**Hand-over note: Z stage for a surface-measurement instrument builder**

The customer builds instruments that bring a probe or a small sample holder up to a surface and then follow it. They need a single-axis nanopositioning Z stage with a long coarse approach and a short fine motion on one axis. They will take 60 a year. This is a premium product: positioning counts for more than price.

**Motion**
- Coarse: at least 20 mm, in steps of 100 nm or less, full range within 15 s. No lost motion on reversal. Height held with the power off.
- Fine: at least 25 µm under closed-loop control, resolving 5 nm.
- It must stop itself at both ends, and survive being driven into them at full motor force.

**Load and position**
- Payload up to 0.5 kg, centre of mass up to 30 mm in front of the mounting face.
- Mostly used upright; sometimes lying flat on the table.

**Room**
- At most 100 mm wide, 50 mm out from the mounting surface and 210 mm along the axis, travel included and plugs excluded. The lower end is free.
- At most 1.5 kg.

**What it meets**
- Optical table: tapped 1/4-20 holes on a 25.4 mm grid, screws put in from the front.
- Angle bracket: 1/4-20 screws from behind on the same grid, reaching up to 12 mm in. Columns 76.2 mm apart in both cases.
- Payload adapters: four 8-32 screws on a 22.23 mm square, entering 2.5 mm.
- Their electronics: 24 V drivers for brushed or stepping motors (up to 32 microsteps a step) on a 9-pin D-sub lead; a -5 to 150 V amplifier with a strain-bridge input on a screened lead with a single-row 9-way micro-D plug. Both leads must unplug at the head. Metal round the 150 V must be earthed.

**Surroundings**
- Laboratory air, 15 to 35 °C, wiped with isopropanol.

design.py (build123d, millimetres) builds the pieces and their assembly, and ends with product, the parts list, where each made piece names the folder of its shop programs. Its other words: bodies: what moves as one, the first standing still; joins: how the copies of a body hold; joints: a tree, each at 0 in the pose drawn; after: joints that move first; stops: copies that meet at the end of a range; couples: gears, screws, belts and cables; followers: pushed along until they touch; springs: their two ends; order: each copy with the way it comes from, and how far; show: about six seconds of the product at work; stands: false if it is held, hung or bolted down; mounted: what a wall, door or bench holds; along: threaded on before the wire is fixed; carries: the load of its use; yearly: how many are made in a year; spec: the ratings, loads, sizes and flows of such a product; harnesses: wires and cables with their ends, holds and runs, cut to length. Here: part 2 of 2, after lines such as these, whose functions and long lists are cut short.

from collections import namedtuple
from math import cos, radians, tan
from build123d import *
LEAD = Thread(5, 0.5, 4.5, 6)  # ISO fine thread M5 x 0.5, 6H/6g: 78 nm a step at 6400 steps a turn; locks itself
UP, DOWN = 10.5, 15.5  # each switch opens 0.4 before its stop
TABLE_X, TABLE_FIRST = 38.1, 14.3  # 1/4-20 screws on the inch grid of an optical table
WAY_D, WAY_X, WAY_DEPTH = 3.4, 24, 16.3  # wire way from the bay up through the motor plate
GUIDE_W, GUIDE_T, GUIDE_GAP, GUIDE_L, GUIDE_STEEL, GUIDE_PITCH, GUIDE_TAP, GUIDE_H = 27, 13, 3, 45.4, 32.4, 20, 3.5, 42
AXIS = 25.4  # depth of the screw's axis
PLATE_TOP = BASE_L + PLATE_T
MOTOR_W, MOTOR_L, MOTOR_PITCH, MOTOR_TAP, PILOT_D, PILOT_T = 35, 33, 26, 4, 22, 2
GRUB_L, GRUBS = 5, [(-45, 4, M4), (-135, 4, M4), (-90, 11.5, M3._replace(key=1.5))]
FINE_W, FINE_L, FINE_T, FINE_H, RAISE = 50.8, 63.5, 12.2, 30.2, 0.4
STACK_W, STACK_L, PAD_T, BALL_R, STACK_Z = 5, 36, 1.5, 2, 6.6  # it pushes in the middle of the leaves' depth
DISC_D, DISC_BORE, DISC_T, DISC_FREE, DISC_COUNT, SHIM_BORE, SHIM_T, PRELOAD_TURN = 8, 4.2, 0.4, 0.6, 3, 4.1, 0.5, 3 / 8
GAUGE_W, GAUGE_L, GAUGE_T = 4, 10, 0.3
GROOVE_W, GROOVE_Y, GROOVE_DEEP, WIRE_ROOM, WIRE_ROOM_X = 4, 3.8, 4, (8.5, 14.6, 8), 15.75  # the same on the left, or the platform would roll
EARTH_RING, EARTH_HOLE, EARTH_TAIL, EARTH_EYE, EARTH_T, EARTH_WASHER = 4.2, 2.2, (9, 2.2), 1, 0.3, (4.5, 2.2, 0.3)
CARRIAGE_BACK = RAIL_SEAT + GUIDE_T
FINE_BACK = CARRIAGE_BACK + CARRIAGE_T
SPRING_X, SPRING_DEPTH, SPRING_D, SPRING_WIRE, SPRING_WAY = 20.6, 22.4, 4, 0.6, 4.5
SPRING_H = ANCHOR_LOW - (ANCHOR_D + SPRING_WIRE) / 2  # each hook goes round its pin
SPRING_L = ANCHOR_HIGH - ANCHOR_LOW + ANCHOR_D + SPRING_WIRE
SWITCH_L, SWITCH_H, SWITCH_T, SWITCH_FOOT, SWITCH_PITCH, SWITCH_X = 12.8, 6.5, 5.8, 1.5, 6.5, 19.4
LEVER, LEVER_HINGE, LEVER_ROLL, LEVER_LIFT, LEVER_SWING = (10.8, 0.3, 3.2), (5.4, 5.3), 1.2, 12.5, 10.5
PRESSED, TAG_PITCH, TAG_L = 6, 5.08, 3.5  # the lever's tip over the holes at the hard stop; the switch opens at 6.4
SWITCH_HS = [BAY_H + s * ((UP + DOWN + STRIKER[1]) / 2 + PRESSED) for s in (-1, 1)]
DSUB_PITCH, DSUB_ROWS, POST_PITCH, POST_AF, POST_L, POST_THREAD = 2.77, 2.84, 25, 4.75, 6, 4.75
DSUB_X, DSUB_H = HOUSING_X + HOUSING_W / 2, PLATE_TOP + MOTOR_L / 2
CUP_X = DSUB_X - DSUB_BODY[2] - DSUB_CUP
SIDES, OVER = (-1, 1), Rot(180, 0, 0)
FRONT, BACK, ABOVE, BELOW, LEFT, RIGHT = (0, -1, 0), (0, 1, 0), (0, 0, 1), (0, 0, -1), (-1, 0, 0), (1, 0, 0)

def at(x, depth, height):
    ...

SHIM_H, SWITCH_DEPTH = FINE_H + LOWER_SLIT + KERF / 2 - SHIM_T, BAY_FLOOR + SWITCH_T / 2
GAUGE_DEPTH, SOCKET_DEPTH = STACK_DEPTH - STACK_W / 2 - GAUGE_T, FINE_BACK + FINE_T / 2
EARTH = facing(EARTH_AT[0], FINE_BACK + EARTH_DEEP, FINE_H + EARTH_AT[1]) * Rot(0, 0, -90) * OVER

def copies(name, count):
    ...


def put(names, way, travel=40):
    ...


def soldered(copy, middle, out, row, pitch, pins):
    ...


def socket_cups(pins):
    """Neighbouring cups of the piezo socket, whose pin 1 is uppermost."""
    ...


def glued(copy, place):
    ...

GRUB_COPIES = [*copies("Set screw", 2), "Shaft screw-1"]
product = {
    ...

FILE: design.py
    "bodies": {
        "frame": ["Base-1"],
        "spindle": ["Motor shaft-1", "Coupling-1", "Lead screw-1", "Thrust bearing shaft ring-1", *GRUB_COPIES],
        "slide": ["Carriage-1", "Guide block-1", "Drive block-1", "Nut-1", "Striker-1", "Flexure body-1", "Piezo stack-1", "Strain sensor-1",
                  "Seat screw-1", "Shim-1", "Preload screw-1", "Cavity cover-1", "End cap-1", "Striker screw-1", "Earth tag-1", "Earth washer-1", "Earth screw-1",
                  "Earth washer-2", "Earth screw-2",
                  "Piezo socket-1", "Piezo socket insert-1", *copies("Disc spring", DISC_COUNT), *copies("Carriage screw", 4), *copies("Frame screw", 4),
                  *[copy for name in ("Block screw", "Anchor pin", "Socket screw", "Cap screw") for copy in copies(name, 2)]],
        "lower lever": ["Switch lever-1"],
        "upper lever": ["Switch lever-2"],
    },
    "joins": [
        ["Nut-1", "Drive block-1", "glue"], ["Cavity cover-1", "Flexure body-1", "glue"],
        ["Piezo stack-1", "Flexure body-1", "glue"], ["Strain sensor-1", "Piezo stack-1", "glue"],
        *[[pin, "Carriage-1", "glue"] for pin in copies("Anchor pin", 2)],  # retaining compound
        *[[screw, "Coupling-1", "glue"] for screw in GRUB_COPIES],  # threadlocker
        ["Preload screw-1", "Flexure body-1", "glue"], ["Seat screw-1", "Flexure body-1", "glue"], ["Striker screw-1", "Striker-1", "glue"],  # threadlocker
        *[[post, "Connector housing-1", "glue"] for post in copies("Jack post", 2)],  # threadlocker
        *[[pin, "Motor plate-1", "rests"] for pin in ("Anchor pin-3", "Anchor pin-4")],  # held in their slots by the springs' pull, not by weight
    ],
    "joints": [
        {"name": "motor", "type": "hinge", "on": "frame", "moves": "spindle", "at": at(0, AXIS, PLATE_TOP), "axis": ABOVE,
         "range": [-360 * UP / LEAD.pitch, 360 * DOWN / LEAD.pitch]},
        {"name": "coarse", "type": "slide", "on": "frame", "moves": "slide", "at": at(0, CARRIAGE_BACK, GUIDE_H), "axis": ABOVE, "range": [-DOWN, UP]},
        *[{"name": f"{end} limit", "type": "hinge", "on": "frame", "moves": f"{end} lever", "axis": (0, s, 0), "range": [0, LEVER_SWING],
           "at": at(SWITCH_X + LEVER_HINGE[0], SWITCH_DEPTH, h - s * LEVER_HINGE[1])} for end, h, s in zip(("lower", "upper"), SWITCH_HS, SIDES)],
    ],
    "couples": [{"follows": "coarse", "drive": "motor", "ratio": -LEAD.pitch / 360, "between": ["Nut-1", "Lead screw-1"]}],
    "stops": [{"joint": "coarse", "at": -DOWN, "between": ["Carriage-1", "Base-1"]}, {"joint": "coarse", "at": UP, "between": ["Drive block-1", "Coupling-1"]}],
    "followers": [{"joint": "lower limit", "between": ["Switch lever-1", "Striker-1"], "toward": -1},
                  {"joint": "upper limit", "between": ["Switch lever-2", "Striker-1"], "toward": -1}],
    "springs": [{"copy": copy, "from": ["slide", at(s * SPRING_X, SPRING_DEPTH, SPRING_H)], "to": ["frame", at(s * SPRING_X, SPRING_DEPTH, SPRING_H + SPRING_L)]}
                for copy, s in zip(copies("Spring", 2), SIDES)],
    "harnesses": [
        {"name": "Motor", "after": "Housing screw-2",
         "ends": {"motor": {"on": "Motor caps-1", "by": "lead", "at": at(MOTOR_W / 2, AXIS + 5, DSUB_H + 11), "out": RIGHT, "row": FRONT, "pitch": 0.9},
                  "dsub": soldered("Connector insert-1", at(CUP_X, AXIS + DSUB_ROWS / 2, DSUB_H), LEFT, ABOVE, DSUB_PITCH, "6789")},
         "runs": [["motor", 48, at(22, 34.5, 143), at(22, 34.5, 129), at(21, 29.5, 125), at(19.5, 26.8, 131), "dsub"]],
         "wires": [[net, f"motor.{k + 1}", f"dsub.{k + 6}", f"AWG28 PTFE {colour}", 0.8]
                   for k, (net, colour) in enumerate((("A+", "black"), ("A-", "green"), ("B+", "red"), ("B-", "blue")))]},
        {"name": "Limits", "after": "Switch screw-4",  # normally closed, so a broken wire stops the motor
         "ends": {**{end: soldered(copy, at(SWITCH_X, SWITCH_DEPTH, h + s * (SWITCH_FOOT + TAG_L)), (0, 0, s), RIGHT, 2 * TAG_PITCH, ("NC", "COM"))
                     for end, copy, h, s in zip(("lower", "upper"), copies("Limit switch", 2), SWITCH_HS, SIDES)},
                  "dsub": soldered("Connector insert-1", at(CUP_X, AXIS - DSUB_ROWS / 2, DSUB_H - DSUB_PITCH / 2), LEFT, ABOVE, DSUB_PITCH, "1234")},
         "holds": {"low": glued("Base-1", at(25, 13.5, 28)), "high": glued("Base-1", at(25, 13.5, 60)),
                   "fork": {"at": at(WAY_X, WAY_DEPTH, 79), "along": ABOVE}},
         "runs": [["lower", 23, at(22, 10, 15), "low", 33, "high", 21, "fork", 86, at(WAY_X, WAY_DEPTH, 122), at(22, 16.5, 146), at(20, 21, 149), "dsub"],
                  ["upper", 16, "fork"]],
         "wires": [[f"{end} {tag}", f"{end}.{tag}", f"dsub.{pin}", f"AWG28 PTFE {colour}", 0.01]
                   for end, tag, pin, colour in (("lower", "COM", 1, "brown"), ("lower", "NC", 2, "yellow"), ("upper", "COM", 3, "grey"), ("upper", "NC", 4, "orange"))]},
        # In the fine stage's socket, return and earth stand between the 150 V on pin 1 and the bridge on 6 to 9
        {"name": "Piezo drive", "after": "Earth screw-1",
         "ends": {"stack": {"on": "Piezo stack-1", "by": "lead", "at": at(STACK_W / 2, GAUGE_DEPTH - 0.3, FINE_H + GROOVE_Y), "out": RIGHT, "row": BELOW, "pitch": 1.2},
                  "socket": socket_cups("12")},
         "runs": [{"via": ["stack", 16, "socket"], "cover": "twisted"}],
         "wires": [["HV", "stack.1", "socket.1", "AWG32 PTFE red", 0.15], ["HV return", "stack.2", "socket.2", "AWG32 PTFE black", 0.15]]},
        {"name": "Earth", "after": "Earth screw-1",
         "ends": {"tag": {"on": "Earth tag-1", "by": "solder", "at": tuple((EARTH * Pos(EARTH_TAIL[0] - 1, 0, 0.8)).position), "out": BELOW},
                  "socket": socket_cups("4")},
         "runs": [["tag", 20, at(17, FINE_BACK + 2.1, FINE_H + 1.5), at(12.5, FINE_BACK + 4, FINE_H + 1.3), "socket"]],
         "wires": [["PE", "tag.1", "socket.4", "AWG26 PTFE green-yellow"]]},
        {"name": "Bridge", "after": "Earth screw-1",
         "ends": {"sensor": {"on": "Strain sensor-1", "by": "lead", "at": at(GAUGE_W / 2, GAUGE_DEPTH - 0.3, FINE_H - GROOVE_Y), "out": RIGHT, "row": BELOW, "pitch": 0.7},
                  "socket": socket_cups("6789")},
         "runs": [{"via": ["sensor", 17, "socket"], "cover": "twisted"}],
         "wires": [[net, f"sensor.{k + 1}", f"socket.{k + 6}", f"AWG32 PTFE {colour}", 0.01]
                   for k, (net, colour) in enumerate((("Bridge+", "orange"), ("Bridge-", "blue"), ("Signal+", "white"), ("Signal-", "violet")))]},
    ],
    "order": [
        {"put": ["Base-1"]},
        put("Guide rail-1", FRONT), put(copies("Rail screw", 3), FRONT),
        put(copies("Limit switch", 2) + copies("Switch lever", 2), FRONT), put(copies("Nut bar", 2), FRONT), put(copies("Switch screw", 4), BACK),
        put("Guide block-1", BELOW, 80),
        {"group": "carriage", "steps": [
            {"put": ["Drive block-1"]}, put("Nut-1", BELOW), put("Carriage-1", BELOW), put(copies("Block screw", 2), ABOVE),
            put(copies("Spring", 2), ABOVE, 80), put("Anchor pin-1", LEFT), put("Anchor pin-2", RIGHT),
            put("Striker-1", BACK), put("Striker screw-1", FRONT)]},
        put("@carriage", FRONT), put(copies("Carriage screw", 4), FRONT),
        {"group": "drive", "steps": [
            {"put": ["Motor plate-1"]},
            put(["Motor caps-1", "Motor stator-1", "Motor shaft-1", "Motor rear disc-1", *copies("Motor case screw", 4)], ABOVE),
            put(copies("Motor screw", 4), BELOW), put(["Thrust bearing seat ring-1", "Thrust bearing shaft ring-1"], BELOW),
            put("Coupling-1", BELOW), put("Shaft screw-1", FRONT, 10),  # tightened with the coupling held against the thrust bearing
            put("Lead screw-1", BELOW), *[put(copy, tuple(Vector(RIGHT).rotate(Axis.Z, a)), 10) for copy, (a, *_) in zip(copies("Set screw", 2), GRUBS)]]},
        # The plate comes straight down while the rear shaft winds the screw into the nut. It is tightened with the slide at the top,
        # where the nut centres it. Each spring is then drawn up through the plate and pinned
        put("@drive", ABOVE, 80), put(copies("Plate screw", 4), ABOVE), put(["Anchor pin-3", "Anchor pin-4"], ABOVE),
        put("Connector housing-1", RIGHT), put(copies("Housing screw", 2), ABOVE),
        put(["Connector shell-1", "Connector insert-1"], RIGHT), put(copies("Jack post", 2), RIGHT),
        {"group": "stack", "steps": [{"put": ["Piezo stack-1"]}, put("Strain sensor-1", BACK)]},
        {"group": "fine", "steps": [
            {"put": ["Flexure body-1"]}, put("@stack", BACK), put("Seat screw-1", ABOVE),
            *[put(copy, BACK) for copy in ("Shim-1", *copies("Disc spring", DISC_COUNT))], put("Preload screw-1", BELOW),
            put(["Piezo socket-1", "Piezo socket insert-1"], RIGHT), put(copies("Socket screw", 2), RIGHT),
            *[put(copy, BACK) for copy in ("Earth tag-1", "Earth washer-1", "Earth screw-1", "Cavity cover-1", "Earth washer-2", "Earth screw-2")],
            put("End cap-1", ABOVE), put(copies("Cap screw", 2), ABOVE)]},
        put("@fine", FRONT), put(copies("Frame screw", 4), FRONT),
    ],
    "show": [{"move": {"motor": 360 * turns}, "seconds": seconds} for turns, seconds in ((1, 0.8), (30.5, 1.8), (-20.5, 2.6), (0, 1))],
    "carries": [{"on": ["Flexure body-1"], "newtons": 5}],
    "stands": False,
    "mounted": ["Base-1"],  # on a bracket, or lying on a table: the slide runs out past its lower end
    "spec": {
        "size": [88.9, 44.5, 169], "grams": 1190, "volts": 150, "watts": 5, "range_c": [15, 35],  # the stack's amplifier; the motor's driver runs on 24 V
        "work": [{"drive": "motor", "by": "motor", "out": "coarse", "travel": 25, "newtons": 27, "rated": 90}],  # down against the springs; half the holding torque
        "mates": [["Base-1", "table holes 1/4-20", at(-TABLE_X, 0, TABLE_FIRST + IN), BACK], ["Base-1", "1/4-20"],
                  ["Flexure body-1", "8-32"], ["Connector shell-1", "D-sub 9"], ["Piezo socket-1", "single-row micro-D 9"]],
    },
}
